**Hand-over note: survey quadcopter**

The customer is a dealer in surveying instruments. They want a small battery quadcopter to sell with their own radio base station, to surveyors and builders who map land and building sites. They expect to take 1,200 a year.

What they need:

- Ready to fly with camera: 1.95 kg.
- Flight time: 27 minutes on one battery, at up to 10 m/s and in wind of 25 km/h, within 1.5 km of the base station.
- Transport: with the propellers off, it goes as it stands into a case 500 x 500 x 220 mm inside.
- Landing pad: no more than 900 mm over the turning propellers.
- Ground: stubble and rubble. They want 80 mm clear under the body with the camera looking straight down. It must survive touching hard ground at 0.5 m/s.
- Weather: air up to 45 °C, dust, and drizzle on the way home.

The camera is theirs: a 23 MP action camera of 120 g (allow 150 g), 62 mm wide, 45 mm long and 25 mm deep, with the lens 8 mm proud. It has the usual folding fingers for an M5 screw, and takes 5 V, 5 W through USB-C. It must see 35° off the vertical all round with nothing of the craft in view. The user must be able to set it by hand 50° forward or back.

In the field, the battery is changed without tools. Anyone standing by must be able to kill the motors by hand, whatever the electronics are doing. The pilot needs flashing lights that show from below and from the side. The dealer's workshop must be able to replace a broken arm, with its motor, using hand tools.

Our side: we have machining, sheet and tube work, composites and assembly in house, with regular suppliers for castings, forgings, mouldings, formed plastics, springs, circuit boards, plating and paint.

## Design

## What the flight asks of each rotor

I size for 2.05 kg, because my first sum of the pieces comes out there. Hover is then 2.05 × 9.81 / 4 = 5.0 N a rotor. A 10-inch propeller needs 32 W of ideal power for that, 128 W for four. With about half the battery's power reaching the air, hover takes some 260 W. Flying for 27 minutes uses 260 × 0.45 = 117 Wh.

Three load cases follow:

- Open throttle: up to 15 N on each arm.
- Hard landing: wire skids have almost no stroke, so I take 33 g. The 0.614 kg battery then pushes down with 0.614 × 33 × 9.81 = 200 N, and each skid leg carries about 165 N.
- Full current: 4 × 22 = 88 A.

## Fitting propellers, battery and camera round one centre

| Choice | Taken | Rejected, and why |
|---|---|---|
| Propeller | 10 inch, motors on a 550 mm diagonal | 8 inch: about 325 W, so 146 Wh for 27 minutes, more than the 144 Wh pack. 12 inch: hangs 19 mm over the shell; moved out to pass it by the same 6.5 mm as the 10 inch, the craft measures 906 mm |
| Arms | Fixed | Folding: the fixed craft already fits a 431 mm square, so hinges gain nothing |
| Battery | Through the frame, out from below | On top: 30 mm higher, and every change opens the shell under the receiver. Slung below: legs at least 29 mm longer to keep 80 mm clear |
| Camera | Ahead of the nose | Under the centre: blocks the battery's way out |
| Frame | Tubes between flat plates | One moulded body: a large tool, and a broken arm scraps the frame |

The camera's 120 g sits about 137 mm ahead of centre. The battery case therefore sits 29 mm behind it: 16,400 against 17,800 g·mm. The other parts bring the estimated balance to about 3 mm ahead of centre.

The satellite receiver goes under the plastic crown. A mast would eat into the 26 mm of height left in the transport case.

## Arms that hide the wires

Each arm is a 25 mm square carbon-fibre tube with a 1 mm wall. Aluminium would be cheaper, but adds 4 × 20.3 cm³ × (2.7 − 1.55) = 93 g. The motor screws sit inside it, and their heads reach 9.5 mm from the centreline. In a 20 mm tube the inner wall would be at 9 mm.

Strength doesn't govern. At the outer bolt, 15 N × 149 mm on the drilled section (545 mm³) gives 4 MPa.

Two M3 bolts, 50 mm apart, hold each arm between a 2.5 mm lower and a 3 mm upper plate. Turned sleeves dowel tube and plates together, and stop the bolts crushing the tube.

## Motor, propeller and current

| Per rotor | Needed | Available |
|---|---|---|
| Hover torque | 0.08 N·m | 0.16 N·m lasting |
| 7,800 rpm, about 1 kg thrust | 130 W / 817 rad/s = 0.16 N·m | 0.16 lasting, 0.24 for 30 s |
| Current, open throttle | 22 A | 22 A for 30 s; speed controller 30 A |

Four kilograms of thrust is 1.95 times the weight. Propellers sit directly on the motor shafts, which run in two 4 x 9 x 4 mm bearings. The hubs tighten against the spin, so motor braking stays off. Two turn each way to cancel torque.

The pack gives 100 A and its XT90 connector 90 A, so 88 A leaves little margin there.

## Battery change and hand cut-off

The pack plugs itself in as it is pushed up between four corner guides. Its floor is an aluminium cover with four hooks and one captive thumb screw. To open, undo the screw, slide the cover 7 mm forward, lower it and pull the webbing handle.

In the hard landing the hooks carry the battery, and the avionics deck carries none of it. Each rear hook takes about 200 × 24/39 / 2 = 62 N. With a toe 4.5 mm deep, bending puts 43 MPa in the toe and 25 MPa in the upright, and the sharp corner between them may reach 180 MPa, near yield. The toe is therefore 7 mm deep: its share falls to 18 MPa, and the corner to about 180 × 43/68 = 114 MPa.

A latching button on the dome switches the four motor feeds through a transistor each, with no processor between. It lies 95 mm from the nearest propeller disc.

## Camera, skids and lights

The camera's fingers clamp in a moulded bracket on four rubber bobbins. These stand on a bent bulkhead, so the dome carries no camera load.

The skid runners end 83 mm behind the lens, which leaves about 44° of clear view. Silicone sleeves hold the skid feet, and a bare eye at each tip stops the leg rocking.

Each arm ends in a white cap with eight lamps behind light pipes. They may only flash: lit steadily in 45 °C air, they would overheat by my estimate.

## Processes for 1,200 craft

| Pieces | Material | Process and what it asks |
|---|---|---|
| Arms | Carbon fibre in epoxy good for 120 °C | Wrapped on a square mandrel, cured in a split mould, sawn, drilled; plain round holes, cut edges sealed |
| Sleeves | Aluminium 6061-T6 | Turned in one chucking, then anodised, since bare aluminium corrodes against wet carbon |
| Plates, deck, tray, bridge | Phenolic laminate | Routed; flat, with rounded inside corners |
| Dome | ABS, 1.3 mm | Vacuum-formed; 3° walls, 3 mm upper edge; openings cut afterwards |
| Dome posts | ABS | Moulded, glued in |
| Arm caps, strobe lenses | PC | Moulded; a slide forms the cap's latch |
| Bay guides | PA6 | Moulded; draft both ways from the parting line |
| Skid clamps, camera bracket | PA6-GF30 | Moulded; side pins form the cross holes |
| Skids | Stainless steel 304 | 4 mm rod, four bends |
| Belly cover, bulkhead | Aluminium 5052-H32 | Laser-cut and bent |
| Power, link and strobe boards | FR4 | Etched, populated, varnished |
| Battery pad | Foam | Die-cut |

Motors, propellers, speed controllers, battery, flight controller, receiver, radio, connectors, mounts and fasteners are bought. The motors' aluminium bases stand on the carbon arms in the rain, so they must be ordered anodised, like the sleeves; the model's parts list doesn't ask for it yet.

## Wires, assembly and arm replacement

Three phase wires and two lamp wires run inside each tube and leave at its open root. Keyed plugs join the phases to the speed controllers behind the dome's vents. The camera lead passes a slot open to the dome's rim, so the dome lifts off.

Motors and caps go on the arms first. The arms then drop on to sleeves standing in the lower plate, and the upper plate closes the stack. Bulkhead, skids, boards, camera, dome, battery and propellers follow.

Replacing one arm means removing the battery, the dome and the camera's bulkhead, whose studs overlap the upper plate, then unplugging the leads, undoing all eight arm bolts and lifting that plate. That is the price of dowelled joints.

## Check against the brief

| Target | Verdict |
|---|---|
| 1.95 kg | Missed: about 2.02 kg, even with carbon-fibre arms (battery 0.614, motors and propellers 0.30, structure 0.65, camera group 0.17, electrics 0.22, wires 0.07). Before release some 70 g must come off, plus what the key adds. That is half the weight of the two plates, so they can't give it alone, and where the rest comes from is still to be worked out. That leaves no margin, so a finished craft must be weighed |
| Case 500 x 500 x 220 mm | Met: 431 x 431 x 194 mm |
| 900 mm over propellers | Met: 804 mm |
| 27 minutes | To be tested; needs 81% of the pack |
| 10 m/s, 25 km/h wind, 1.5 km | To be tested |
| 80 mm under the body | Met: 90 mm under the thumb screw |
| 0.5 m/s landing | To be tested: a hook's inner corner reaches about 114 MPa by estimate, against a yield of some 190 MPa, and the skid feet may take a set. A cracked hook could drop the pack in flight. Before release the skids need spring-hard stainless wire, once a trial shows that it takes their bends of 4 mm inside radius, which the clamps leave little room to widen |
| Camera view 35°, tilt 50° | Met: 44°; 58° forward, 64° back. Only friction holds the angle, to be tested |
| 150 g camera | Thrust allows it; bracket to be tested. Its 5 V, 5 W through USB-C: met, 1 A beside the lamps' 0.9 A on a 3 A supply |
| Battery without tools | To be tested: thumb screw and handle need no tools, but the pull needed to part the XT90 isn't known |
| Hand cut-off | Missed: independent of the controller, but a feed transistor that fails short keeps its motor live, and the hand reaches in between propeller discs 135 mm apart. Before release, a pull-out key, removed for transport and held against shaking loose in flight, must stop the motors too, by breaking the pack's current itself. Its stiff handle must end behind the rear discs, since no part of the craft reaches past them, and so stands at least 234 mm out of the tail. Its switch and its catch are still to be worked out: the tail leaves only 12 mm between battery and dome |
| Flashing lights | Fitted; visibility to be tested |
| 45 °C, dust, drizzle | To be tested; boards are varnished, but the motors are open, and carbon arms draw little heat from them |
| Arm replacement | To be tested: hand tools suffice, but the motor and lamp plugs sit under the power board and are hard to reach |
| 1,200 a year | Processes suit it; not costed |

One more weak spot: the compass lies 31 mm above the battery, so the controller must correct it from the measured current.

The model that follows doesn't yet have the key, the spring-hard skids, the anodised motor bases or the further saving in weight.

design.py (build123d, millimetres) builds the pieces and their assembly, and ends with product, the parts list, where each made piece names the folder of its shop programs. Part 1 of 2:

FILE: design.py
"""Land-survey quadcopter: four square tubes bolted between two plates, under a formed dome."""

import functools
import math

from build123d import *


# The craft's own frame is u forward, v to the left, z up. An arm's frame is x outward, y across.
HEADING = -45
ARM_ANGLES = (-45, -135, 135, 45)  # front right, rear right, rear left, front left
WAIST_SIDES = (-1, 1, -1, 1)  # the side of each arm that faces the hollow waist of the shell
SPINS = (1, -1, 1, -1)  # anticlockwise and clockwise in turn, so that the torques cancel
BLADE_ANGLES = (96, 84, 93, 89)
M3, M3_CLEAR, WASHER_T = 3, 3.4, 0.5

# Arms
TUBE, TUBE_R = 25, 1.5
TUBE_WALL = 1  # carbon tube cured in a mould, within 0.1 across its flats
ARM_Z, ARM_TIP, MOTOR_AT = 114.5, 291, 275
ARM_ROOT = 70
ARM_BOTTOM, ARM_TOP = ARM_Z - TUBE / 2, ARM_Z + TUBE / 2
SIDE_HOLE_D, SIDE_HOLE_AT = 6, 255
ARM_BOLTS, ARM_BOLT_L = ((78, 7), (126, -7)), 40
SLEEVE_HOLE, SPIGOT_HOLE, SPIGOT_L, SLEEVE_PLAY = 7.5, 5, 2, 0.1  # each sleeve dowels both walls of the tube to both plates
SLEEVE_D, SPIGOT_D, SLEEVE_L = SLEEVE_HOLE - SLEEVE_PLAY, SPIGOT_HOLE - SLEEVE_PLAY, TUBE - SLEEVE_PLAY
SLEEVE_BORE, SLEEVE_EDGE = 3.2, 0.3
MOTOR_HOLES = [(span / 2 * math.cos(math.radians(a)), span / 2 * math.sin(math.radians(a))) for span, a in ((16, 45), (19, 135), (16, 225), (19, 315))]  # the 16 x 19 M3 motor face
SHAFT_RELIEF, TOOL_HOLE = 8, 6.2
GROMMET_HOLE, GROMMET_BORE, GROMMET_D, GROMMET_LIP = 7, 5, 9, 1.2
LEAD_OFFSET, PHASE_WIRE = 10.5, 1.8  # the phase wires enter under the motor and leave by the tube's open root

# Arm caps and strobes
CAP_T, LAMP_HOLE, LAMP_CIRCLE, LAMPS = 1.5, 2, 17, 8
CAP_PLUG, CAP_DEPTH, CAP_ROOM = 22.6, 6, 20.2
CAP_RIBS, CAP_RIB_W, CAP_RIB_PITCH = TUBE - 2 * TUBE_WALL + 0.08, 1, 14  # ribs that stop it rattling in the tube
LATCH_W, LATCH_T, LATCH_SLIT, LATCH_OUT = 4, 1.3, 1, 11.4  # a finger on the cap clicks into a hole under the motor
BARB_W, BARB_H, BARB_L, BARB_AT, LATCH_HOLE = 2.4, 0.6, 2.6, 13.5, 6.2
CAP_BOSS_D, CAP_BOSS_H, CAP_INSERT = 6, 3.8, (2, 3)  # an M2 insert for the strobe board's screw
STROBE_W, STROBE_T, STROBE_HOLE = 19.8, 1, 2.2
STROBE_PADS = ((-7.9, -7.9), (7.9, -7.9))
PIPE_PLAY = 0.3  # all eight pipes enter at once, though cap and lens shrink apart
LENS_PLAY = 0.2  # under the lens's feet, so that the board seats on the cap's boss alone
LENS_RING, LENS_T, PIPE_D, LAMP_ROOM, LENS_FOOT = (6.6, 9.7), 1.2, LAMP_HOLE - PIPE_PLAY, 1.3, 1.6  # light pipes from the lamps out through the cap's holes

# Motors and propellers
CAN_D, CAN_BOTTOM, CAN_TOP, CAN_EDGE = 27.5, 7.7, 31, 2.5
CAN_SLOTS, CAN_SLOT_W, CAN_SLOT_H, CAN_SLOT_Z = 6, 10, 2.8, 26.7
NECK_D, NECK_TOP = 7, 34
CAN_BORE, MAGNET_BORE, POLES = 25.8, 22.6, 14
STATOR_D, STATOR_BORE, STATOR_Z, STATOR_H, TEETH, TOOTH_W = 22, 11, 9, 14, 12, 1.6
SHAFT_D, STUD_D, STUD_L = 4, 5, 6
BEARING_D, BEARING_W, BEARING_ZS = 9, 4, (2, 21)
FOOT_T, CLIP_GROOVE, CLIP_T = 4.8, 3.2, 0.6
HUB_D, HUB_H = 13, 8
BLADE = ((3.5, 6, 3.2, 26), (14, 11.5, 3, 32), (25, 19, 2.6, 31), (38, 25, 2.4, 25), (50, 27, 2.2, 20), (65, 26.5, 2, 15.5),
         (80, 24, 1.7, 13), (95, 20.5, 1.5, 11), (108, 16.5, 1.2, 9.5), (119, 11.5, 1, 8.5), (127, 6, 0.8, 8))  # radius, chord, thickness, angle

# Dome
CROWN = ((0, 194), (25, 191.5), (48, 184.5), (70, 174.5), (92, 163), (115, 150.5), (137, 141), (155, 135.5))  # radius, height
SHOULDER_TIP, SHOULDER_KNEE, FLANK_ANGLE = (141.5, 19), (124, 28.5), 10
TIP_R, KNEE_R, WAIST_R, NOSE_R = 7, 50, 36, 3
NOSE = 87.5  # the tail wall mirrors it
DOME_WALL = 1.3
DOME_DRAFT, DOME_EDGE = 3, 3  # the walls lean and their upper edge is round, to leave the forming tool
NOTCH_PLAY, RIM_GAP = 0.5, 0.3  # the dome stands on its posts, with a seam above the lower plate
VENT_D, VENT_PITCH, VENT_ROWS = 3, 7, ((126.5, 101, 4), (134, 99, 3))  # height, first place along the arm, count
BEAD_AT, BEAD_H, BEAD_R, BEAD_BOW = 66, 0.7, 4, 90
STUDS, STUD_CAP_D, STUD_TOPS = ((18, 59), (32, 59)), 6, (2.6, 3.6)  # arming button, status lamp
STUD_THREADS, STUD_LS, STUD_PITCH, BEZEL_T, PANEL_PLAY, PANEL_NUT_T = (8, 6), (16, 13), 0.75, 0.8, 0.2, 2  # sealed panel parts
POST_AT, POST_D, POST_H, POST_STAND, POST_PAD, POST_PAD_T = 104, 8.4, 14, 7, 14, 2
INSERT_D, INSERT_L = 4, 6

# Centre frame
LOWER_T, UPPER_T, DECK_T = 2.5, 3, 1.5
LOWER_Z, UPPER_Z = ARM_BOTTOM - LOWER_T, ARM_TOP + UPPER_T
BATTERY, BATTERY_U, BATTERY_EDGE = (90, 74, 48.5), -29, 2  # the hard case round eight cells of 21.5 x 70.5
BATTERY_NOSE = (16, 50, 21.5)  # holds the pack's board and fuse, and carries its plug
GUIDE_PLAY, GUIDE_T, GUIDE_LEG, GUIDE_LEAD, GUIDE_SEAT = 0.4, 2, 10, 0.7, 0.1  # four corner guides line the bay
GUIDE_RIB, GUIDE_PEG, GUIDE_PEG_AT, GUIDE_DRAFT = 3, 2.5, 4, 0.55
BAY_GAP = GUIDE_PLAY + GUIDE_T + GUIDE_SEAT
BAY_REAR, BAY_FRONT, BAY_HALF, BAY_R = BATTERY_U - BATTERY[0] / 2 - BAY_GAP, BATTERY_U + BATTERY[0] / 2 + BAY_GAP, BATTERY[1] / 2 + BAY_GAP, BATTERY_EDGE + BAY_GAP
HATCH_FRONT, HATCH_HALF = BAY_FRONT + BATTERY_NOSE[0], BATTERY_NOSE[1] / 2 + BAY_GAP
SOCKET_NOTCH, PLUG_WINDOW = (32, 12.5), (38, 61, 30)  # front, half width; rear, front, half width
UPPER_NOSE, UPPER_TAIL, UPPER_WAIST, UPPER_LOBE, LOBE_SLOT = 68.5, -83.5, 56, (133, 13), (32, 13)
PILLARS = [(u, v) for u in (-34, 12) for v in (-45, 45)]
HEX, PILLAR_STUD, DECK_PILLAR, POWER_PILLAR, LINK_PILLAR, AERIAL_PILLAR = 5.5, 8, 20, 15, 6, 25  # M3 standoffs
DECK_Z = UPPER_Z + DECK_PILLAR
DECK_TOP = DECK_Z + DECK_T
PLATE_NUT_D, PLATE_NUT_T = 5.6, 1.5  # M3 broaching nuts in the lower plate
SERVICE_AT, SERVICE_THREAD, SERVICE_L = (74, -33), 12, 12  # the flight controller's USB-C socket, facing down

# Belly cover: the battery's floor. Four hooks carry it, and one captive screw stops it sliding off them
COVER_T, COVER_BEND, COVER_LAP = 1.5, 1.5, 4
COVER_HALF = BAY_HALF + COVER_LAP
COVER_VENTS, COVER_VENT = (-60, -22.5, -2), (56, 13)  # air in to the battery, and rain out
HOOKS, HOOK_W, HOOK_TOE, HOOK_H, HOOK_RAMP, HOOK_PLAY, HOOK_SLOT = (-42, -3), 10, 7, 7, (3.5, 1.2), 0.3, 4
HOOK_SIDE_PLAY = 0.8  # between a hook and the outer wall of its slot
THUMB_AT, THUMB_L, THUMB_THREAD, THUMB_NECK = (43, 0), 11, 4.2, 2.3
RETAINER_D, RETAINER_L, RETAINER_THREAD, RETAINER_HOLE, RETAINER_KNURL = 7, 6, 1.5, 5.4, 5.6
RING_CORD, RING_SEAT = 1, 0.75  # O-rings under the thumb screw, the button and the lamp, squeezed by a quarter

# Skids
ROD_D, ROD_BEND, SKID_HALF = 4, 6, 60
FOOT_END = 120  # the feet lie along the arms
FOOT_SLEEVE_D, FOOT_SLEEVE_L, FOOT_SEAT = 6, 20, 5.6  # silicone tube on each foot, its walls squeezed by a fifth
FOOT_SLEEVE_END, TOE_L, TOE_HOLE = 112, 4, ROD_D + 0.1  # the foot's tip sits in a bare eye of the clamp, so that the leg can't rock
CLAMP_T, CLAMP_W, CLAMP_WALL, CLAMP_AT, CLAMP_PEG = 3, 22, 1.8, 102, 3.2
CLAMP_MOUTH, CLAMP_LEAN = FOOT_SLEEVE_END - FOOT_SLEEVE_L, 5  # the saddle's open end leans, since the mould's halves shut on each other there
CLAMP_SCREWS, CLAMP_PEGS = [(CLAMP_AT, side * 8) for side in (-1, 1)], [(CLAMP_AT + side * 7, side * 8) for side in (-1, 1)]

# Camera
CAMERA, CAMERA_EDGE, CAMERA_REAR, CAMERA_Z = (45, 62, 25), 3, 115, 120
LENS_BOX, LENS_DROP = 29, 8
PIVOT_U, FINGER_R, FINGER_T, FINGER_PITCH, PIVOT_HOLE = 106.5, 7.5, 3, 6.1, 5.2  # the action-camera finger mount with its M5 screw
BRACKET_W, BRACKET_H, BRACKET_T, BRACKET_Z, HOOD_W, HOOD_END, HOOD_T = 45, 32.5, 3, 121, 40, 101, 1.8
NUT_FLATS, NUT_PLAY, NUT_CRUSH, NUT_BOSS, NUT_POCKET = 8, 0.2, 0.1, 12.4, 3.6  # a hexagon pocket with crush ribs keeps the M5 nut
PRONG_DRAFT, ROOT_R = 0.5, 0.5  # draft, and a fillet at the root of each prong and boss
PRONG_FACE = FINGER_PITCH + FINGER_T / 2 - FINGER_R / 2 * math.tan(math.radians(PRONG_DRAFT))
BRACKET_U = NOSE + 1
MOUNTS = [(v, BRACKET_Z + z) for v in (-14, 14) for z in (-9, 11)]
MOUNT_D, MOUNT_L, MOUNT_STUD, MOUNT_FACE, BOSS_D = 10, 8, 8, 83, 6.5  # rubber bobbins behind the nose wall
BOSS_SLOT = 9  # open to the rim, so that the dome lifts off past the bracket
BULKHEAD_T, BULKHEAD_W, BULKHEAD_H, BULKHEAD_FOOT, BULKHEAD_BEND, BULKHEAD_CORNER = 2, 44, 36, 17, 2.1, 3
BULKHEAD_U = MOUNT_FACE - MOUNT_L
BULKHEAD_BOLTS, CLINCH_HOLE = ((64, -6), (64, 6)), 4.2
NOSE_HOLE, NOSE_HOLE_AT, NOSE_SLOT = 8, (30, 108), 6  # a keyhole, so that the dome lifts off the camera lead
CAMERA_LEAD, USB_AT = 2.5, 128
TILT = (-64.5, 58)  # set by hand from straight down, until the camera meets its bracket

# Electrics
PAD, PAD_R = (14, 60, 3), 4  # squeezed to 2 between the battery and the deck
STRAP, STRAP_RECESS, STRAP_TUCK = (46, 20, 1.5), 2, 5  # the battery's handle; its slack lies between the cells
ESC, ESC_AT, ESC_Y, TIE_W, TIE_T, TIE_HOLE = (40, 8, 22), 94, 18, 2.5, 1, 3.2  # on edge behind the vents
MR30_END, MR30_PITCH, MR30_BODY, MR30_GRIP = 103, 3.5, (5.3, 11.9, 12), 8  # the keyed phase plug, tied on top of its speed controller
MR30_Z = ARM_BOTTOM + ESC[2] + MR30_BODY[1] / 2
BOARD_T, BOARD_HOLE = 1.6, 3.2
PLUG_GRIP, PLUG_LEAD = 0.05, 0.5  # plugs are this much tight in their sockets, and chamfered
POWER_BOARD, POWER_U, POWER_Z = (52, 78), 44, UPPER_Z + POWER_PILLAR
POWER_HOLES = [(u, side * v) for u, v in ((-19, 20), (20.5, 34)) for side in (-1, 1)]
XT90_AT, XT90_PITCH, XT90_PIN, XT90_BODY, XT90_GRIP = (-19, 0), 10.9, 5.7, (10, 21, 20), 3.5  # the pack plugs itself in as it is pushed home
XT30_AT, XT30_PITCH, XT30_PIN, XT30_BODY, XT30_GRIP = [(11, v) for v in (-19.5, -6.5, 6.5, 19.5)], 5, 1.8, (10.2, 5.2, 10), 7
XT30_TURN = 180  # the keyed end of an XT30 is its minus pole, and faces forward
PH_AT, PH_PITCH, PH_BODY = ((7, -27), (-1, -27), (-1, 27), (7, 27)), 2, (6, 4.5, 8)
GH_PITCH, GH_ENDS, GH_W, GH_H = 1.25, 4.5, 4.3, 7.3  # JST GH
SERIAL_WAYS, PAYLOAD_WAYS, SIGNAL_WAYS, DOME_WAYS = 4, 5, 6, 7  # each lead of a board has its own number of ways, so that it fits no other socket there
POWER_SOCKETS = ((21.5, 3), (21.5, -18), (21.5, 18))  # to the controller, the link board and the dome
LINK_BOARD, LINK_AT, LINK_Z = (42, 28), (28, -49.5), DECK_TOP + LINK_PILLAR
LINK_HOLES, LINK_SOCKETS, CAMERA_SOCKET = (PILLARS[2], (44.5, -59)), ((23, -39.5), (36, -39.5)), (45.5, -48)
DAMPERS, DAMPER_H, DAMPER_NECK = [(u, v) for u in (-13, 13) for v in (-26, 26)], 6, 4.5
TAPE, CONTROLLER, RECEIVER = (20, 30, 1), (55, 38, 15), (38, 38, 9)
TRAY_Z = DECK_TOP + DAMPER_H
CONTROLLER_Z = TRAY_Z + DECK_T + TAPE[2]
FRONT_PORTS, THROTTLE_PORTS, PORT_Z, PORT_OUT = (-13.5, -4.5, 4.5, 13.5), (-15, -9, 9, 15), 7, 3
AERIAL_POSTS, BRIDGE_Z = ((0, -43), (0, 43)), DECK_TOP + AERIAL_PILLAR
RECEIVER_Z = BRIDGE_Z + DECK_T + TAPE[2]
RADIO, RADIO_U, WHIP = (22, 42, 9), -58, (6, 42)

ON_BASE = (Align.CENTER, Align.CENTER, Align.MIN)
UNDER = (Align.CENTER, Align.CENTER, Align.MAX)


def on_arm(angle, x, y):
    """A place in an arm's frame, as u and v."""
    c, s = math.cos(math.radians(angle)), math.sin(math.radians(angle))
    return x * c - y * s, x * s + y * c


def rounded(corners):
    """A polygon through (x, y, corner radius), anticlockwise."""
    with BuildSketch() as shape:
        Polygon(*[c[:2] for c in corners], align=None)
        for x, y, radius in corners:
            fillet(shape.vertices().sort_by_distance((x, y, 0))[0], radius)
    return shape.sketch


def both_sides(left):
    """The corners of a left half, nose to tail, followed by their mirror image."""
    return [*left, *[(u, -v, r) for u, v, r in reversed(left)]]


def flank(x):
    """Half the width of a shoulder at the rim, x from the centre."""
    return SHOULDER_KNEE[1] + (SHOULDER_KNEE[0] - x) * math.tan(math.radians(FLANK_ANGLE))


@functools.cache
def star(inset=0):
    """The shell in plan: four shoulders, two hollow waists, a flat nose and tail."""
    slope = math.tan(math.radians(FLANK_ANGLE))
    nose_x, waist_x = (NOSE * math.sqrt(2) - flank(0)) / (1 - slope), flank(0) / (1 + slope)
    lobe = [(nose_x, -flank(nose_x), NOSE_R), (SHOULDER_KNEE[0], -SHOULDER_KNEE[1], KNEE_R), (SHOULDER_TIP[0], -SHOULDER_TIP[1], TIP_R),
            (*SHOULDER_TIP, TIP_R), (*SHOULDER_KNEE, KNEE_R)]
    front = [(*on_arm(45, x, y), r) for x, y, r in lobe]
    plan = rounded(both_sides([*front, (0, waist_x * math.sqrt(2), WAIST_R), *[(-u, v, r) for u, v, r in reversed(front)]]))
    return offset(plan, -inset) if inset else plan


def crown_line():
    return Edge.make_spline([(r, z - ARM_BOTTOM) for r, z in CROWN], tangents=[(1, 0), (1, -0.26)])


@functools.cache
def crown(inset=0):
    """The dome's top as a solid of revolution."""
    line = crown_line()
    points = [line @ (k / 12) + (line % (k / 12)).cross(Vector(0, 0, 1)) * inset for k in range(13)]
    with BuildPart() as solid:
        with BuildSketch(Plane.XZ):
            with BuildLine():
                Spline(*points, tangents=(line % 0, line % 1))
                Polyline(points[-1], (points[-1].X, -1), (0, -1), points[0])
            make_face()
        revolve(axis=Axis.Z)
    return solid.part.rotate(Axis.Z, 90)


@functools.cache
def dome_body(inset=0, skirt=0):
    """The dome as one solid: its outside, or with an inset the room within."""
    line = crown_line()
    spot = min((k / 400 for k in range(400)), key=lambda t: abs((line @ t).X - BEAD_AT))
    top, slope = Vector((line @ spot).X, 0, (line @ spot).Y), Vector((line % spot).X, 0, (line % spot).Y)
    outward = slope.cross(Vector(0, 1, 0))
    with BuildPart() as bead:  # a low ridge across the front slope, fading at both ends
        with BuildSketch(Plane(top + outward * (BEAD_H - BEAD_R), x_dir=outward, z_dir=(0, 1, 0))):
            Circle(BEAD_R - inset)
        bow = Axis(top - outward * BEAD_BOW, slope)
        revolve(axis=bow, revolution_arc=30)
    with BuildPart() as body:
        extrude(star(inset), amount=CROWN[0][1] - ARM_BOTTOM + 1, taper=DOME_DRAFT)
        add(crown(inset), mode=Mode.INTERSECT)
        fillet(body.faces().filter_by(GeomType.REVOLUTION).edges().filter_by(lambda e: min(math.hypot(v.X, v.Y) for v in e.vertices()) > 1), DOME_EDGE - inset)
        add(bead.part.rotate(bow, -15))
        if skirt:
            extrude(star(inset), amount=-skirt, taper=-DOME_DRAFT)
    return body.part


def vents():
    """Each vent as a point on the dome's outside and the way into it."""
    places = []
    for angle in ARM_ANGLES:
        for side in (-1, 1):
            inward = Vector(*on_arm(angle + side * (270 - FLANK_ANGLE), 1, 0))
            for z, first, count in VENT_ROWS:
                for x in (first + k * VENT_PITCH for k in range(count)):
                    y = flank(x) - (z - ARM_BOTTOM) * math.tan(math.radians(DOME_DRAFT))
                    places.append((Vector(*on_arm(angle, x, side * y), z - ARM_BOTTOM), inward))
    return places


def post_places():
    """Each dome post as u, v and the bearing of the wall that it is glued to."""
    places = []
    for angle, side in zip(ARM_ANGLES, WAIST_SIDES):
        bearing = angle - side * (90 - FLANK_ANGLE)
        (u, v), (du, dv) = on_arm(angle, POST_AT, -side * flank(POST_AT)), on_arm(bearing, DOME_WALL + POST_STAND, 0)
        places.append((u - du, v - dv, bearing))
    return places


def stud_seats():
    """The dome's outside at the button and at the lamp, as planes that face outward."""
    line, seats = crown_line(), []
    for u, v in STUDS:
        spot = min((k / 4000 for k in range(4000)), key=lambda t: abs((line @ t).X - math.hypot(u, v)))
        outward, slope = Vector(u, v).normalized(), line % spot
        seats.append(Plane((u, v, (line @ spot).Y), z_dir=Vector(0, 0, slope.X) - outward * slope.Y))
    return seats


def on_arms(places):
    return [on_arm(angle, x, y) for angle in ARM_ANGLES for x, y in places]


def guide_places(outward=0):
    """Each corner of the battery's room as u, v and the turn of its guide."""
    u, v = (size / 2 + GUIDE_PLAY + outward for size in BATTERY[:2])
    return [(BATTERY_U + a * u, b * v, 90 * k) for k, (a, b) in enumerate(((1, 1), (-1, 1), (-1, -1), (1, -1)))]


def bay(front, half):
    """The battery's window in a plate, with a notch ahead of it."""
    return rounded(both_sides([(front, half, 3), (BAY_FRONT, half, 2), (BAY_FRONT, BAY_HALF, BAY_R), (BAY_REAR, BAY_HALF, BAY_R)]))


def power_posts():
    return [(POWER_U + u, v) for u, v in POWER_HOLES]


# ---------------------------------------------------------------- Shell


@functools.cache
def make_dome():
    with BuildPart() as dome:
        add(dome_body())
        add(dome_body(DOME_WALL, 1), mode=Mode.SUBTRACT)
        split(bisect_by=Plane.XY.offset(RIM_GAP))
        with PolarLocations(SHOULDER_TIP[0] - DOME_WALL, len(ARM_ANGLES), start_angle=ARM_ANGLES[0]):
            Box(8, TUBE + 2 * NOTCH_PLAY, 2 * (TUBE + NOTCH_PLAY), mode=Mode.SUBTRACT)
        with Locations(*[Plane(at, z_dir=inward) for at, inward in vents()]):
            Cylinder(VENT_D / 2, 9, mode=Mode.SUBTRACT)
        for seat, d in zip(stud_seats(), STUD_THREADS):
            with Locations(seat):
                Cylinder((d + PANEL_PLAY) / 2, 6, mode=Mode.SUBTRACT)
        with BuildSketch(Plane.YZ.offset(NOSE)):
            with Locations(*[(v, z - ARM_BOTTOM) for v, z in MOUNTS[1::2]]):
                Circle(BOSS_SLOT / 2)
                Rectangle(BOSS_SLOT, MOUNTS[1][1] - ARM_BOTTOM, align=(Align.CENTER, Align.MAX))
            with Locations((NOSE_HOLE_AT[0], NOSE_HOLE_AT[1] - ARM_BOTTOM)):
                Circle(NOSE_HOLE / 2)
                Rectangle(NOSE_SLOT, NOSE_HOLE_AT[1] - ARM_BOTTOM, align=(Align.CENTER, Align.MAX))
        extrude(amount=5, both=True, mode=Mode.SUBTRACT)
    return dome.part


def make_dome_post():
    """A boss for an M3 insert, with a pad that lies on the dome's leaning wall."""
    with BuildPart() as post:
        with BuildSketch():
            Circle(POST_D / 2)
            Rectangle(POST_STAND - 1, 2.4, align=(Align.MIN, Align.CENTER))
        extrude(amount=POST_H - 4, taper=1)
        with BuildSketch():
            with Locations((POST_STAND, 0)):
                Rectangle(POST_PAD_T + 0.6, POST_PAD, align=(Align.MAX, Align.CENTER))
        extrude(amount=POST_H, taper=DOME_DRAFT)
        Cylinder(INSERT_D / 2, INSERT_L + 2, align=ON_BASE, mode=Mode.SUBTRACT)
    return post.part


def cover_floor():
    """The flat of the belly cover between its hooks."""
    with BuildSketch() as floor:
        add(rounded(both_sides([(THUMB_AT[0] + 7, 8, 6), (HATCH_FRONT + COVER_LAP, HATCH_HALF + COVER_LAP, 6), (BAY_FRONT + COVER_LAP, COVER_HALF, 6), (BAY_REAR - COVER_LAP, COVER_HALF, 6)])))
        with Locations(*[(u, 0) for u in COVER_VENTS]):
            SlotOverall(*COVER_VENT, rotation=90, mode=Mode.SUBTRACT)
        with Locations(THUMB_AT):
            Circle(RETAINER_HOLE / 2, mode=Mode.SUBTRACT)
    return floor.sketch


def hook_outline():
    """One hook above its bend, as u and height. Its toe points aft, and the ramp draws the cover up against the battery pad."""
    under, top = LOWER_T + HOOK_PLAY, LOWER_T + HOOK_PLAY + HOOK_H
    with BuildSketch() as hook:
        Polygon((0, COVER_BEND), (HOOK_W, COVER_BEND), (HOOK_W, top), (-HOOK_TOE, top), (-HOOK_TOE, under + HOOK_RAMP[1]), (HOOK_RAMP[0] - HOOK_TOE, under), (0, under), align=None)
        fillet(hook.vertices().group_by(Axis.Y)[-1], 1.5)
        fillet(hook.vertices().sort_by_distance((0, under, 0))[0], 0.3)
    return hook.sketch


def make_belly_cover():
    """z = 0 is the face that the battery stands on."""
    with BuildPart() as hook:
        with BuildSketch(Plane.YZ):
            with Locations((COVER_HALF, COVER_BEND)):
                Circle(COVER_BEND + COVER_T)
                Circle(COVER_BEND, mode=Mode.SUBTRACT)
                Rectangle(HOOK_W, HOOK_W, align=(Align.MIN, Align.MAX), mode=Mode.INTERSECT)
        extrude(amount=HOOK_W)
        with BuildSketch(Plane.XZ.offset(-COVER_HALF - COVER_BEND)):
            add(hook_outline())
        extrude(amount=-COVER_T)
        mirror(about=Plane.XZ)
    with BuildPart() as cover:
        extrude(cover_floor(), amount=COVER_T, dir=(0, 0, -1))
        with Locations(*[(u, 0) for u in HOOKS]):
            add(hook.part)
    return cover.part


# ---------------------------------------------------------------- Frame


def make_arm():
    with BuildPart() as arm:
        with BuildSketch(Plane.YZ.offset(ARM_ROOT)):
            RectangleRounded(TUBE, TUBE, TUBE_R)
            RectangleRounded(TUBE - 2 * TUBE_WALL, TUBE - 2 * TUBE_WALL, TUBE_R - TUBE_WALL, mode=Mode.SUBTRACT)
        extrude(amount=ARM_TIP - ARM_ROOT)
        for x, y, d, side in arm_holes():
            with Locations((x, y)):
                Cylinder(d / 2, TUBE, align=ON_BASE if side > 0 else UNDER, mode=Mode.SUBTRACT)
        with Locations((SIDE_HOLE_AT, TUBE / 2)):
            Cylinder(SIDE_HOLE_D / 2, TUBE / 2, rotation=(90, 0, 0), mode=Mode.SUBTRACT)
    return arm.part


def arm_holes():
    """x, y, diameter, and 1 for the top wall or -1 for the bottom wall."""
    motor = [(MOTOR_AT + x, y) for x, y in MOTOR_HOLES]
    return [*[(*at, M3_CLEAR, 1) for at in motor], *[(*at, SLEEVE_HOLE, 1) for at in ARM_BOLTS], (MOTOR_AT - LEAD_OFFSET, 0, GROMMET_HOLE, 1),
            (MOTOR_AT, 0, SHAFT_RELIEF, 1), *[(*at, SLEEVE_HOLE, -1) for at in ARM_BOLTS], *[(*at, TOOL_HOLE, -1) for at in motor + CLAMP_SCREWS], (MOTOR_AT, 0, LATCH_HOLE, -1)]


def make_sleeve():
    """Passes through both walls of the tube, with a spigot in each plate. The plates clamp the tube, and the shoulders stop them crushing it."""
    with BuildPart() as sleeve:
        Cylinder(SLEEVE_D / 2, SLEEVE_L, align=ON_BASE)
        with Locations((0, 0, SLEEVE_L / 2)):
            Cylinder(SPIGOT_D / 2, SLEEVE_L + 2 * SPIGOT_L)
        ends = sleeve.edges().filter_by(GeomType.CIRCLE).group_by(Axis.Z)
        chamfer([level.sort_by(SortBy.RADIUS)[-1] for level in ends], SLEEVE_EDGE)
        Hole(SLEEVE_BORE / 2)
    return sleeve.part


def make_arm_cap():
    with BuildPart() as cap:
        with BuildSketch():
            RectangleRounded(TUBE, TUBE, TUBE_R)
        extrude(amount=CAP_T)
        with BuildSketch():
            RectangleRounded(CAP_PLUG, CAP_PLUG, 1.5)
        extrude(amount=-CAP_DEPTH, taper=1)
        for side in (Plane.XZ, Plane.YZ):
            for place in (-CAP_RIB_PITCH / 2, CAP_RIB_PITCH / 2):
                with BuildSketch(side.offset(place)):
                    Polygon((CAP_RIBS / 2, 0), (-CAP_RIBS / 2, 0), (-CAP_RIBS / 2, 1.5 - CAP_DEPTH), (0.6 - CAP_RIBS / 2, -CAP_DEPTH),
                            (CAP_RIBS / 2 - 0.6, -CAP_DEPTH), (CAP_RIBS / 2, 1.5 - CAP_DEPTH), align=None)
                extrude(amount=CAP_RIB_W / 2, both=True)
        with BuildSketch():
            RectangleRounded(CAP_ROOM, CAP_ROOM, 0.8)
        extrude(amount=-CAP_DEPTH, taper=-0.6, mode=Mode.SUBTRACT)
        Cone(CAP_BOSS_D / 2 - 0.1, CAP_BOSS_D / 2, CAP_BOSS_H, align=UNDER)
        floor = cap.faces().filter_by(Plane.XY).sort_by_distance((CAP_BOSS_D, 0, 0))[0]
        fillet(floor.edges(), 0.4)
        wall, barb, tip = -LATCH_OUT, TUBE_WALL - TUBE / 2 - BARB_H, -BARB_AT - BARB_L
        with Locations((0, wall)):
            Box(LATCH_W + 2 * LATCH_SLIT, 4, CAP_DEPTH, align=UNDER, mode=Mode.SUBTRACT)
        with BuildSketch():
            with Locations((0, wall)):
                Rectangle(LATCH_W, LATCH_T, align=(Align.CENTER, Align.MIN))
        extrude(amount=tip, taper=0.5)
        with BuildSketch(Plane.YZ):
            Polygon((barb, -BARB_AT), (barb, -BARB_AT - 0.5), (wall + 0.3, tip), (wall + 0.6, tip), (wall + 0.6, -BARB_AT), align=None)
        extrude(amount=BARB_W / 2, both=True)
        with Locations((0, 0, -CAP_BOSS_H)):
            Cylinder((CAP_INSERT[0] + 1) / 2, CAP_BOSS_H, align=ON_BASE, mode=Mode.SUBTRACT)
        with PolarLocations(LAMP_CIRCLE / 2, LAMPS, start_angle=180 / LAMPS):
            Cylinder(LAMP_HOLE / 2, CAP_T, align=ON_BASE, mode=Mode.SUBTRACT)
    return cap.part


def make_strobe_lens():
    """Eight light pipes on a ring, trapped between cap and board. Their frosted round tips stand out of the cap and spread the light down and sideways."""
    with BuildPart() as lens:
        with BuildSketch():
            Circle(LENS_RING[1])
            Circle(LENS_RING[0], mode=Mode.SUBTRACT)
        extrude(amount=-LENS_T)
        with BuildSketch():
            with PolarLocations(LAMP_CIRCLE / 2, LAMPS, start_angle=180 / LAMPS):
                Circle(PIPE_D / 2)
        extrude(amount=CAP_T + PIPE_D / 2)
        fillet(lens.edges().group_by(Axis.Z)[-1], PIPE_D / 2 - 0.1)
        with BuildSketch():
            with PolarLocations(LAMP_CIRCLE / 2, LAMPS, start_angle=180 / LAMPS):
                Circle(LAMP_HOLE / 2 + 0.1)
        extrude(amount=LAMP_ROOM - CAP_BOSS_H, taper=1)
        with BuildSketch():
            with PolarLocations(sum(LENS_RING) / 2, 4):
                Circle(LENS_FOOT / 2)
        extrude(amount=LENS_PLAY - CAP_BOSS_H, taper=1)
    return lens.part


def frame_holes():
    """The dowel holes that both plates share."""
    with BuildSketch() as holes:
        with Locations(*on_arms(ARM_BOLTS)):
            Circle(SPIGOT_HOLE / 2)
        with Locations(*[place[:2] for place in guide_places(GUIDE_PEG_AT)]):
            Circle(GUIDE_PEG / 2)
    return holes.sketch


def make_lower_plate():
    slot, slot_v = HOOK_W + HOOK_TOE + 1.5, COVER_HALF + COVER_BEND + COVER_T + HOOK_SIDE_PLAY - HOOK_SLOT / 2
    with BuildPart() as plate:
        with BuildSketch():
            add(star())
            add([bay(HATCH_FRONT, HATCH_HALF), frame_holes()], mode=Mode.SUBTRACT)
            with Locations(*[(u + slot / 2 - 0.5, side * slot_v) for u in HOOKS for side in (-1, 1)]):
                RectangleRounded(slot, HOOK_SLOT, 1.6, mode=Mode.SUBTRACT)
            with Locations(*on_arms(CLAMP_PEGS), *BULKHEAD_BOLTS, *[place[:2] for place in post_places()]):
                Circle(M3_CLEAR / 2, mode=Mode.SUBTRACT)
            with Locations(*on_arms(CLAMP_SCREWS), THUMB_AT):
                Circle(CLINCH_HOLE / 2, mode=Mode.SUBTRACT)
            with Locations(SERVICE_AT):
                Circle((SERVICE_THREAD + PANEL_PLAY) / 2, mode=Mode.SUBTRACT)
            with Locations(*[on_arm(angle, ESC_AT, side * (ESC_Y + edge * (ESC[1] + TIE_T) / 2)) for angle, side in zip(ARM_ANGLES, WAIST_SIDES) for edge in (-1, 1)]):
                Circle(TIE_HOLE / 2, mode=Mode.SUBTRACT)
        extrude(amount=LOWER_T)
    return plate.part


def make_upper_plate():
    (tip, half), across = UPPER_LOBE, UPPER_LOBE[1] * math.sqrt(2)
    left = [(UPPER_NOSE, UPPER_NOSE - across, 5), (*on_arm(45, tip, -half), 5), (*on_arm(45, tip, half), 5), (UPPER_WAIST - across, UPPER_WAIST, 8),
            (across - UPPER_WAIST, UPPER_WAIST, 8), (*on_arm(135, tip, -half), 5), (*on_arm(135, tip, half), 5), (UPPER_TAIL, -UPPER_TAIL - across, 4)]
    with BuildPart() as plate:
        with BuildSketch():
            add(rounded(both_sides(left)))
            add([bay(*SOCKET_NOTCH), frame_holes()], mode=Mode.SUBTRACT)
            with Locations((sum(PLUG_WINDOW[:2]) / 2, 0)):
                RectangleRounded(PLUG_WINDOW[1] - PLUG_WINDOW[0], 2 * PLUG_WINDOW[2], BAY_R, mode=Mode.SUBTRACT)
            with PolarLocations(sum(x for x, _ in ARM_BOLTS) / 2, len(ARM_ANGLES), start_angle=ARM_ANGLES[0]):
                SlotOverall(*LOBE_SLOT, mode=Mode.SUBTRACT)
            with Locations(*PILLARS, *power_posts()):
                Circle(M3_CLEAR / 2, mode=Mode.SUBTRACT)
        extrude(amount=UPPER_T)
    return plate.part


def guide_angle(draft, flare=0):
    """A bay guide in plan, thinned all round by its draft and on the inside by the flare of its mouth."""
    inner, outer, end, radius = draft + flare, GUIDE_T - draft, draft - GUIDE_LEG, BATTERY_EDGE + GUIDE_PLAY
    return rounded([(outer, outer, radius + outer), (end, outer, 0.3), (end, inner, 0.3), (inner, inner, radius + inner), (inner, end, 0.3), (outer, end, 0.3)])


def make_bay_guide():
    """Lines one corner of the bay through both plates, with a flared mouth below; its rib is pegged between them. The origin is the inner corner, on the lower plate."""
    height = TUBE - GUIDE_SEAT
    with BuildPart() as peg:
        Cylinder((GUIDE_PEG - GUIDE_SEAT) / 2, height + 2 * SPIGOT_L)
        chamfer(peg.edges().filter_by(GeomType.CIRCLE), SLEEVE_EDGE)
    with BuildPart() as guide:
        for z, flare in ((-LOWER_T, GUIDE_LEAD), (1, 0), (height, 0), (height + UPPER_T, 0)):
            with BuildSketch(Plane.XY.offset(z)):
                add(guide_angle(abs(z - height) * math.tan(math.radians(GUIDE_DRAFT)), flare))
        loft(ruled=True)
        with BuildSketch(Plane.XY.offset(height)):
            Rectangle(math.sqrt(2) * GUIDE_PEG_AT + GUIDE_RIB / 2 + 0.2, GUIDE_RIB, rotation=45, align=(Align.MIN, Align.CENTER))
        extrude(amount=-height, taper=GUIDE_DRAFT)
        with Locations((GUIDE_PEG_AT, GUIDE_PEG_AT, height / 2)):
            add(peg.part)
    return guide.part


def make_deck():
    """Carries the avionics; its right wing carries the link board."""
    side, first, last, rear = PILLARS[1][1] + 5.5, PILLARS[0][0], PILLARS[-1][0], RADIO_U - RADIO[0] / 2 - 2
    wing_front, wing_in, wing_out = LINK_AT[0] + LINK_BOARD[0] / 2 + 1, LINK_AT[1] + LINK_BOARD[1] / 2 - 4, LINK_AT[1] - LINK_BOARD[1] / 2 - 0.5
    corners = [(BAY_FRONT, side, 5), (first - 9, side, 6), (rear, 22, 6), (rear, -22, 6), (first - 9, -side, 6),
               (last - 6, -side, 10), (last + 20, wing_out, 10), (wing_front, wing_out, 5), (wing_front, wing_in - 10, 4), (BAY_FRONT, wing_in, 5)]
    with BuildPart() as deck:
        with BuildSketch():
            add(rounded(corners))
            with Locations(*PILLARS, *AERIAL_POSTS, LINK_HOLES[1]):
                Circle(M3_CLEAR / 2, mode=Mode.SUBTRACT)
            with Locations(*DAMPERS):
                Circle(DAMPER_NECK / 2, mode=Mode.SUBTRACT)
        extrude(amount=DECK_T)
    return deck.part


def make_tray():
    (u, v), half = DAMPERS[-1], CONTROLLER[0] / 2 - 2
    with BuildPart() as tray:
        with BuildSketch():
            add(rounded(both_sides([(half, 17, 4), (u + 4, v + 5.5, 5), (-u - 4, v + 5.5, 5), (-half, 17, 4)])))
            with Locations(*DAMPERS):
                Circle(DAMPER_NECK / 2, mode=Mode.SUBTRACT)
        extrude(amount=DECK_T)
    return tray.part


def make_bridge():
    """Holds the satellite receiver under the crown."""
    half, end = RECEIVER[0] / 2 - 3, AERIAL_POSTS[1][1] + 5.5
    with BuildPart() as bridge:
        with BuildSketch():
            add(rounded(both_sides([(half, half + 3, 10), (5.5, end, 5), (-5.5, end, 5), (-half, half + 3, 10)])))
            with Locations(*AERIAL_POSTS):
                Circle(M3_CLEAR / 2, mode=Mode.SUBTRACT)
        extrude(amount=DECK_T)
    return bridge.part


def skid_points():
    """From the tip of one foot, down, along the runner and up to the other; the runner's axis is at z = 0."""
    top, foot = LOWER_Z - (FOOT_SEAT + ROD_D) / 2, FOOT_END / math.sqrt(2)
    return [(foot, foot - SKID_HALF, top), (SKID_HALF, 0, top), (SKID_HALF, 0, 0), (-SKID_HALF, 0, 0), (-SKID_HALF, 0, top), (-foot, foot - SKID_HALF, top)]


def make_skid():
    points = [Vector(p) for p in skid_points()]
    way = [(b - a).normalized() for a, b in zip(points, points[1:])]
    with BuildPart() as skid:
        with BuildLine() as path:
            start = points[0]
            for corner, into, out in zip(points[1:], way, way[1:]):
                Line(start, corner - into * ROD_BEND)
                start = corner + out * ROD_BEND
                TangentArc(corner - into * ROD_BEND, start, tangent=into)
            Line(start, points[-1])
        with BuildSketch(Plane(points[0], z_dir=way[0])):
            Circle(ROD_D / 2)
        sweep(path=path.wire())
    return skid.part


def make_foot_sleeve():
    with BuildPart() as sleeve:
        Cylinder(FOOT_SLEEVE_D / 2, FOOT_SLEEVE_L, align=UNDER)
        Hole(ROD_D / 2)
    return sleeve.part


def clamp_mouth():
    """The open end of a skid clamp, facing out of it."""
    return Plane((CLAMP_MOUTH, 0, 0), z_dir=Vector(-1, 0, 0).rotate(Axis.Y, -CLAMP_LEAN))


def make_skid_clamp():
    """A saddle with its own two screws and pegs. It seats solid on the lower plate (z = 0), squeezes the sleeve on the skid's foot, and holds the foot's tip in an eye."""
    start, depth = CLAMP_MOUTH - 1, FOOT_SEAT + CLAMP_WALL
    with BuildPart() as clamp:
        with BuildSketch():
            with Locations((start, 0)):
                Rectangle(FOOT_END - start, FOOT_SEAT + 2 * CLAMP_WALL + 0.4, align=(Align.MIN, Align.CENTER))
        extrude(amount=-depth, taper=1)
        fillet(clamp.edges().group_by(Axis.Z)[0].filter_by(Axis.X), 3)
        split(bisect_by=clamp_mouth(), keep=Keep.BOTTOM)
        with BuildSketch():
            with Locations((CLAMP_AT, 0)):
                RectangleRounded(FOOT_SLEEVE_L - 1, CLAMP_W, 2.5)
        extrude(amount=-CLAMP_T, taper=1)
        with BuildSketch(Plane.YZ.offset(FOOT_END - TOE_L)):
            with Locations((0, -FOOT_SEAT / 2)):
                Circle(FOOT_SEAT / 2)
                Trapezoid(FOOT_SEAT, FOOT_SEAT / 2, 92, align=(Align.CENTER, Align.MIN))
        extrude(amount=start - FOOT_END, mode=Mode.SUBTRACT)
        with Locations((FOOT_END, 0, -FOOT_SEAT / 2)):
            Cylinder(TOE_HOLE / 2, 3 * TOE_L, rotation=(0, 90, 0), mode=Mode.SUBTRACT)
        with Locations(*CLAMP_SCREWS):
            Hole(M3_CLEAR / 2)
        with Locations(*CLAMP_PEGS):
            Cylinder(CLAMP_PEG / 2, SPIGOT_L, align=ON_BASE)
        chamfer(clamp.edges().group_by(Axis.Z)[-1], 0.5)
    return clamp.part


# ---------------------------------------------------------------- Camera mount


def make_bulkhead():
    """A bent angle behind the nose wall; the origin is its outer corner."""
    with BuildPart() as angle:
        with BuildSketch(Plane.XZ):
            Polygon((0, 0), (0, BULKHEAD_H), (-BULKHEAD_T, BULKHEAD_H), (-BULKHEAD_T, BULKHEAD_T), (-BULKHEAD_FOOT, BULKHEAD_T), (-BULKHEAD_FOOT, 0), align=None)
        extrude(amount=BULKHEAD_W / 2, both=True)
        fillet(angle.edges().sort_by_distance((0, 0, 0))[0], BULKHEAD_BEND + BULKHEAD_T)
        fillet(angle.edges().filter_by(lambda e: (e.center() - Vector(-BULKHEAD_T, 0, BULKHEAD_T)).length < 0.01), BULKHEAD_BEND)
        fillet(angle.edges().filter_by(Axis.X).group_by(Axis.Z)[-1] + angle.edges().filter_by(Axis.Z).group_by(Axis.X)[0], BULKHEAD_CORNER)
        with Locations(*[(u - BULKHEAD_U, v) for u, v in BULKHEAD_BOLTS]):
            Hole(CLINCH_HOLE / 2)
        with Locations(*[Plane((0, v, z - ARM_BOTTOM), z_dir=(1, 0, 0)) for v, z in MOUNTS]):
            Hole(M3_CLEAR / 2, BULKHEAD_T)
    return angle.part


def nut_pocket():
    """The room for the pivot nut in the bracket: a hexagon with a crush rib on each flat and a chamfered mouth."""
    floor, across = Plane((PRONG_FACE, 0, PIVOT_U - BRACKET_U), x_dir=(0, 0, 1), z_dir=(1, 0, 0)), (NUT_FLATS + NUT_PLAY) / 2
    with BuildPart() as pocket:
        with BuildSketch(floor):
            RegularPolygon(across, 6, major_radius=False)
            with PolarLocations((NUT_FLATS - NUT_CRUSH) / 2 + 1, 6, start_angle=30):
                Circle(1, mode=Mode.SUBTRACT)
        extrude(amount=NUT_POCKET + 1)
        with BuildSketch(floor.offset(NUT_POCKET - 0.7)):
            RegularPolygon(across - 0.3, 6, major_radius=False)
        extrude(amount=1.2, taper=-30)
    return pocket.part


def make_camera_bracket():
    """Three prongs under a hood, pointing along z from the back of the flange. Its four bosses pass through the nose wall without touching it."""
    lift, reach, mounts = BRACKET_Z - CAMERA_Z, PIVOT_U - BRACKET_U, [(v, z - CAMERA_Z) for v, z in MOUNTS]
    root = FINGER_T + 2 * (reach - FINGER_R) * math.tan(math.radians(PRONG_DRAFT))
    with BuildPart() as bracket:
        with BuildSketch():
            with GridLocations(FINGER_PITCH, 0, 3, 1):
                Rectangle(root, 2 * FINGER_R + 0.4)
        extrude(amount=reach + FINGER_R, taper=PRONG_DRAFT)
        fillet(bracket.edges().filter_by(Axis.X).group_by(Axis.Z)[-1], FINGER_R - 0.2)
        with BuildSketch():
            with Locations((0, lift)):
                RectangleRounded(HOOD_W, BRACKET_H, 3)
            with Locations((0, lift - HOOD_T)):
                RectangleRounded(HOOD_W - 2 * HOOD_T, BRACKET_H, 1.2, mode=Mode.SUBTRACT)
            with Locations((0, lift - BRACKET_H / 2)):
                Rectangle(HOOD_W, 6, mode=Mode.SUBTRACT)
        extrude(amount=HOOD_END - BRACKET_U, taper=1)
        with BuildPart() as boss:  # houses the M5 nut
            with BuildSketch():
                with Locations((PRONG_FACE + NUT_POCKET + 0.15, 0)):
                    Rectangle(NUT_POCKET + 1.5, NUT_BOSS, align=(Align.MAX, Align.CENTER))
            extrude(amount=reach + NUT_BOSS / 2, taper=PRONG_DRAFT)
            fillet(boss.edges().filter_by(Axis.X).group_by(Axis.Z)[-1], NUT_BOSS / 2 - 0.5)
        with BuildSketch():
            with Locations((0, lift)):
                RectangleRounded(BRACKET_W, BRACKET_H + 0.4, 2)
        extrude(amount=BRACKET_T, taper=1)
        with BuildSketch():
            with Locations(*mounts):
                Circle(BOSS_D / 2)
        extrude(amount=MOUNT_FACE - BRACKET_U, taper=1)
        for z in (0, BRACKET_T):
            flange = bracket.faces().filter_by(Plane.XY).filter_by_position(Axis.Z, z - 0.01, z + 0.01).sort_by(SortBy.AREA)[-1]
            fillet([edge for root in flange.inner_wires() for edge in root.edges()], ROOT_R)
        with Locations(*mounts):
            Cylinder(M3_CLEAR / 2, 2 * (BRACKET_U - MOUNT_FACE), mode=Mode.SUBTRACT)
        with Locations((0, 0, reach)):
            Cylinder(PIVOT_HOLE / 2, 4 * FINGER_PITCH, rotation=(0, 90, 0), mode=Mode.SUBTRACT)
        add(nut_pocket(), mode=Mode.SUBTRACT)
        with BuildSketch():  # cores out the boss from behind
            with Locations((FINGER_PITCH + FINGER_T / 2 + 0.4, 0)):
                RectangleRounded(2.8, NUT_BOSS - 4, 0.8)
        extrude(amount=reach - NUT_BOSS / 2 - 0.4, taper=1, mode=Mode.SUBTRACT)
    return bracket.part


def make_camera():
    """Action camera, lens down and shutter button forward; the origin is on the pivot of its fingers."""
    (length, width, depth), rear = CAMERA, CAMERA_REAR - PIVOT_U
    lens = (rear + length - LENS_BOX / 2 - 0.5, (width - LENS_BOX) / 2 - 0.5)
    with BuildPart() as camera:
        with BuildSketch(Plane.XY.offset(-depth / 2)):
            with Locations((rear + length / 2, 0)):
                RectangleRounded(length, width, CAMERA_EDGE + 2)
        extrude(amount=depth)
        fillet(camera.edges().group_by(Axis.Z)[0] + camera.edges().group_by(Axis.Z)[-1], CAMERA_EDGE / 2)
        with BuildSketch(Plane.XY.offset(2 - depth / 2)):
            with Locations(lens):
                RectangleRounded(LENS_BOX, LENS_BOX, CAMERA_EDGE + 1)
        extrude(amount=-LENS_DROP - 2)
        with Locations((*lens, -depth / 2 - LENS_DROP)):
            Cylinder(9, 2, mode=Mode.SUBTRACT)
        with BuildSketch(Plane.XY.offset(depth / 2)):  # screen
            with Locations((rear + length / 2, 0)):
                RectangleRounded(length - 12, width - 14, 2)
        extrude(amount=-0.4, mode=Mode.SUBTRACT)
        with BuildSketch(Plane.YZ.offset(rear + length)):  # bezel of the shutter button
            with Locations((-16, 0)):
                RectangleRounded(20, 16, 3)
        extrude(amount=-0.6, mode=Mode.SUBTRACT)
        with BuildSketch(Plane.XZ.offset(width / 2)):  # mode button
            with Locations((rear + 9, 1)):
                RectangleRounded(11, 10, 2.5)
        extrude(amount=1)
        with Locations((rear + 35, -width / 2, -6)):  # microphone port
            Cylinder(1.2, 3, rotation=(90, 0, 0), mode=Mode.SUBTRACT)
        with Locations((USB_AT - PIVOT_U, width / 2, 0)):
            Box(8.4, 12, 2.6, mode=Mode.SUBTRACT)
        for v in (-FINGER_PITCH / 2, FINGER_PITCH / 2):
            with BuildSketch(Plane.XZ.offset(v)):
                Circle(FINGER_R)
                Rectangle(rear, 2 * FINGER_R, align=(Align.MIN, Align.CENTER))
                Circle(PIVOT_HOLE / 2, mode=Mode.SUBTRACT)
            extrude(amount=(FINGER_PITCH - FINGER_T) / 2, both=True)
    return camera.part


def make_shutter_button():
    with BuildPart() as button:
        with BuildSketch(Plane.YZ.offset(CAMERA_REAR - PIVOT_U + CAMERA[0] - 0.6)):
            with Locations((-17, 0)):
                RectangleRounded(12, 13, 1)
        extrude(amount=1)
    return button.part


def make_camera_plug():
    """Right-angle USB-C plug; the origin is on the camera's side."""
    with BuildPart() as plug:
        Box(14, 7, 6, align=(Align.CENTER, Align.MIN, Align.CENTER))
        fillet(plug.edges().filter_by(Axis.X), 1.5)
        Box(8.4 + PLUG_GRIP, 6, 2.6 + PLUG_GRIP, align=(Align.CENTER, Align.MAX, Align.CENTER))
    return plug.part


def make_bobbin():
    """Rubber mount with an M3 stud below and an M3 thread above."""
    with BuildPart() as bobbin:
        Cylinder(MOUNT_D / 2, MOUNT_L, align=ON_BASE)
        Cylinder(M3 / 2, MOUNT_STUD, align=UNDER)
        with Locations((0, 0, MOUNT_L)):
            Hole(M3 / 2, 4.5)
    return bobbin.part


# ---------------------------------------------------------------- Motor and propeller; z = 0 is the top of the arm


def make_motor_base():
    r = CAN_D / 2
    with BuildPart() as base:
        with BuildSketch(Plane.XZ):
            Polygon((SHAFT_RELIEF / 2, 0), (r - 1.2, 0), (r, 2.5), (r, CAN_BOTTOM - 0.4), (r - 1, CAN_BOTTOM - 0.4), (r - 1, FOOT_T), (STATOR_BORE / 2, FOOT_T),
                    (STATOR_BORE / 2, BEARING_ZS[1] + BEARING_W), (SHAFT_RELIEF / 2, BEARING_ZS[1] + BEARING_W), align=None)
        revolve(axis=Axis.Z)
        with Locations(*[(0, 0, z) for z in BEARING_ZS]):
            Cylinder(BEARING_D / 2, BEARING_W, align=ON_BASE, mode=Mode.SUBTRACT)
        Cylinder(BEARING_D / 2, BEARING_ZS[0], align=ON_BASE, mode=Mode.SUBTRACT)
        with Locations((0, 0, 3.8)):  # cooling windows
            with PolarLocations(r + 0.7, 4, start_angle=45):
                Box(5, 13, 3.2, mode=Mode.SUBTRACT)
        with Locations(*MOTOR_HOLES):
            Cylinder(M3 / 2, FOOT_T, align=ON_BASE, mode=Mode.SUBTRACT)
        with Locations((-LEAD_OFFSET, 0)):  # lead exit, over the arm's grommet
            Cylinder(GROMMET_D / 2 + 0.3, GROMMET_LIP + 0.3, align=ON_BASE, mode=Mode.SUBTRACT)
            Cylinder(GROMMET_BORE / 2, FOOT_T, align=ON_BASE, mode=Mode.SUBTRACT)
    return base.part

def make_motor_stator():
    with BuildPart() as stator:
        with BuildSketch(Plane.XY.offset(STATOR_Z)):
            Circle(STATOR_D / 2)
            Circle(STATOR_D / 2 - 0.8, mode=Mode.SUBTRACT)
            with PolarLocations(STATOR_D / 2, TEETH, start_angle=180 / TEETH):
                Rectangle(3, 1.4, mode=Mode.SUBTRACT)
            with PolarLocations(STATOR_BORE / 2, TEETH):
                Rectangle((STATOR_D - STATOR_BORE) / 2 - 0.4, TOOTH_W, align=(Align.MIN, Align.CENTER))
            Circle(STATOR_BORE / 2 + 1)
            Circle(STATOR_BORE / 2, mode=Mode.SUBTRACT)
        extrude(amount=STATOR_H)
    return stator.part


def make_motor_winding():
    """A coil on each tooth, joined by the ring of end turns."""
    inner, outer = STATOR_BORE / 2 + 1.1, STATOR_D / 2 - 1.1
    with BuildPart() as winding:
        for k in range(TEETH):
            with BuildSketch(Plane.YZ.rotated((0, 0, k * 360 / TEETH)).offset(inner)):
                with Locations((0, STATOR_Z + STATOR_H / 2)):
                    RectangleRounded(TOOTH_W + 1.7, STATOR_H + 3.4, 1.2)
                    Rectangle(TOOTH_W, STATOR_H, mode=Mode.SUBTRACT)
            extrude(amount=outer - inner)
        with BuildSketch(Plane.XY.offset(STATOR_Z - 1)):
            Circle(outer - 0.4)
            Circle(inner + 0.6, mode=Mode.SUBTRACT)
        extrude(amount=-1.6)
    return winding.part


def make_motor_bearing():
    """Shielded ball bearing 4 x 9 x 4."""
    with BuildPart() as bearing:
        Cylinder(BEARING_D / 2, BEARING_W, align=ON_BASE)
        Hole(SHAFT_D / 2 + 0.02)
        for z in (0, BEARING_W):
            with BuildSketch(Plane.XY.offset(z)):
                Circle(BEARING_D / 2 - 0.7)
                Circle(SHAFT_D / 2 + 0.7, mode=Mode.SUBTRACT)
            extrude(amount=0.3, both=True, mode=Mode.SUBTRACT)
    return bearing.part


def make_motor_bell():
    with BuildPart() as bell:
        with Locations((0, 0, CAN_BOTTOM)):
            Cylinder(CAN_D / 2, CAN_TOP - CAN_BOTTOM, align=ON_BASE)
            fillet(bell.edges().sort_by(Axis.Z)[-1], CAN_EDGE)
            Cylinder(CAN_BORE / 2, CAN_TOP - CAN_BOTTOM - 2, align=ON_BASE, mode=Mode.SUBTRACT)
        with Locations((0, 0, CAN_SLOT_Z)):
            with PolarLocations(CAN_D / 2, CAN_SLOTS):
                Box(6, CAN_SLOT_W, CAN_SLOT_H, mode=Mode.SUBTRACT)
        with Locations((0, 0, CAN_TOP)):
            Cylinder(NECK_D / 2, CAN_TOP - BEARING_ZS[1] - BEARING_W - 0.1, align=UNDER)
        Hole(SHAFT_D / 2)
    return bell.part


def make_motor_magnets():
    with BuildPart() as magnets:
        with BuildSketch(Plane.XY.offset(STATOR_Z - 1)):
            Circle(CAN_BORE / 2)
            Circle(MAGNET_BORE / 2, mode=Mode.SUBTRACT)
        extrude(amount=STATOR_H + 1)
        with Locations((0, 0, STATOR_Z)):
            with PolarLocations(CAN_BORE / 2, POLES):
                Box(5, 1.2, STATOR_H, align=ON_BASE, mode=Mode.SUBTRACT)
    return magnets.part


def make_motor_shaft():
    """Its M5 stud carries the propeller."""
    with BuildPart() as shaft:
        Cylinder(SHAFT_D / 2, NECK_TOP, align=ON_BASE)
        with Locations((0, 0, NECK_TOP)):
            Cylinder(NECK_D / 2, NECK_TOP - CAN_TOP, align=UNDER)
            Cylinder(STUD_D / 2, STUD_L, align=ON_BASE)
        chamfer(shaft.edges().sort_by(Axis.Z)[-1], 0.5)
        with BuildSketch(Plane.XY.offset(BEARING_ZS[0] - 0.05)):
            Circle(SHAFT_D)
            Circle(CLIP_GROOVE / 2, mode=Mode.SUBTRACT)
        extrude(amount=-CLIP_T, mode=Mode.SUBTRACT)
    return shaft.part


def make_motor_clip():
    with BuildPart() as clip:
        with BuildSketch(Plane.XY.offset(BEARING_ZS[0] - 0.05)):
            Circle(3.5)
            Circle(CLIP_GROOVE / 2, mode=Mode.SUBTRACT)
            Rectangle(4, 2.7, align=(Align.MIN, Align.CENTER), mode=Mode.SUBTRACT)
        extrude(amount=-CLIP_T)
    return clip.part


def aerofoil(chord, thick):
    """A cambered blade section, leading edge toward +x, about a point 40% of the chord behind it."""
    with BuildSketch() as section:
        with BuildLine():
            for rise in ((0.08, 0.55, 0.7, 0.4, 0.08), (-0.08, -0.32, -0.3, -0.15, -0.08)):
                Spline(*[(x * chord, y * thick) for x, y in zip((0.4, 0.28, 0.05, -0.32, -0.6), rise)])
            for x in (0.4, -0.6):
                Line((x * chord, 0.08 * thick), (x * chord, -0.08 * thick))
        make_face()
    return section.sketch


def make_propeller_ccw():
    """Its threaded hub tightens itself against the spin; z = 0 is the hub's seat."""
    with BuildPart() as blade:
        for radius, chord, thick, angle in BLADE:
            with BuildSketch(Plane((radius, 0, HUB_H / 2), x_dir=(0, 1, 0), z_dir=(1, 0, 0))):
                add(aerofoil(chord, thick), rotation=angle)
        loft()
    with BuildPart() as propeller:
        Cylinder(HUB_D / 2, HUB_H, align=ON_BASE)
        fillet(propeller.edges().filter_by(GeomType.CIRCLE), 1)
        with PolarLocations(0, 2):
            add(blade.part)
        Cylinder(STUD_D / 2, STUD_L + 0.8, align=ON_BASE, mode=Mode.SUBTRACT)
    return propeller.part


def make_propeller_cw():
    return mirror(make_propeller_ccw(), Plane.XZ)


# ---------------------------------------------------------------- Boards and electrics


def bare_board(size, thickness, holes, hole_d, corner):
    with BuildPart() as board:
        with BuildSketch():
            RectangleRounded(*size, corner)
            with Locations(*holes):
                Circle(hole_d / 2, mode=Mode.SUBTRACT)
        extrude(amount=thickness)
    return board.part


def on_link(place):
    """A place in the craft, on the link board."""
    return place[0] - LINK_AT[0], place[1] - LINK_AT[1]


def make_power_board():
    with BuildPart() as board:
        add(bare_board(POWER_BOARD, BOARD_T, POWER_HOLES, BOARD_HOLE, 3))
        with Locations(XT90_AT):
            with GridLocations(0, XT90_PITCH, 1, 2):
                Hole(XT90_PIN / 2)
        with Locations(*XT30_AT):
            with GridLocations(XT30_PITCH, 0, 2, 1):
                Hole(XT30_PIN / 2)
    return board.part


def make_link_board():
    return bare_board(LINK_BOARD, BOARD_T, [on_link(place) for place in LINK_HOLES], BOARD_HOLE, 3)


def make_strobe_board():
    return bare_board((STROBE_W, STROBE_W), STROBE_T, [(0, 0)], STROBE_HOLE, 1)


def keyed(width, length):
    """The outline of an XT or MR plug: two corners are cut off, so that it fits one way only."""
    with BuildSketch() as outline:
        Rectangle(width, length)
        chamfer(outline.vertices().group_by(Axis.Y if length > width else Axis.X)[0], min(width, length) / 4)
    return outline.sketch


def make_socket(body):
    """XT or MR socket, with its mouth toward -z."""
    with BuildPart() as socket:
        extrude(keyed(*body[:2]), amount=-body[2])
        extrude(Pos(0, 0, -body[2]) * keyed(body[0] - 1.6, body[1] - 1.6), amount=body[2] / 2, mode=Mode.SUBTRACT)
    return socket.part


def make_plug(body, grip, lead=PLUG_LEAD):
    """XT or MR plug; z = 0 is the shoulder that faces the socket's mouth."""
    with BuildPart() as plug:
        extrude(keyed(*body[:2]), amount=-grip)
        extrude(keyed(body[0] - 1.6 + PLUG_GRIP, body[1] - 1.6 + PLUG_GRIP), amount=body[2] / 2 - 0.5)
        chamfer(plug.edges().group_by(Axis.Z)[-1], lead)
    return plug.part


def make_connector(body):
    """A JST header with its latched plug in it."""
    with BuildPart() as connector:
        Box(body[0], body[1], 0.6 * body[2], align=ON_BASE)
        Box(body[0] - 1.6, body[1] - 1, body[2], align=ON_BASE)
        with Locations((0, body[1] / 2 - 0.4, 0.6 * body[2])):
            Box(body[0] / 3, 0.8, 0.3 * body[2], align=ON_BASE)
    return connector.part


def make_gh_connector(ways):
    return make_connector(((ways - 1) * GH_PITCH + GH_ENDS, GH_W, GH_H))


def make_stud(thread_d, length, top):
    """The arming button or the status lamp: a round cap in a bezel, on a threaded barrel; z = 0 is the bezel's underside."""
    with BuildPart() as stud:
        Cylinder(STUD_CAP_D / 2, top, align=ON_BASE)
        fillet(stud.edges().sort_by(Axis.Z)[-1], 0.6)
        Cylinder(thread_d / 2 + RING_CORD, BEZEL_T, align=ON_BASE)
        Cylinder(thread_d / 2, length / 2, align=UNDER)
        Cylinder(thread_d / 2 - 0.5, length, align=UNDER)
    return stud.part
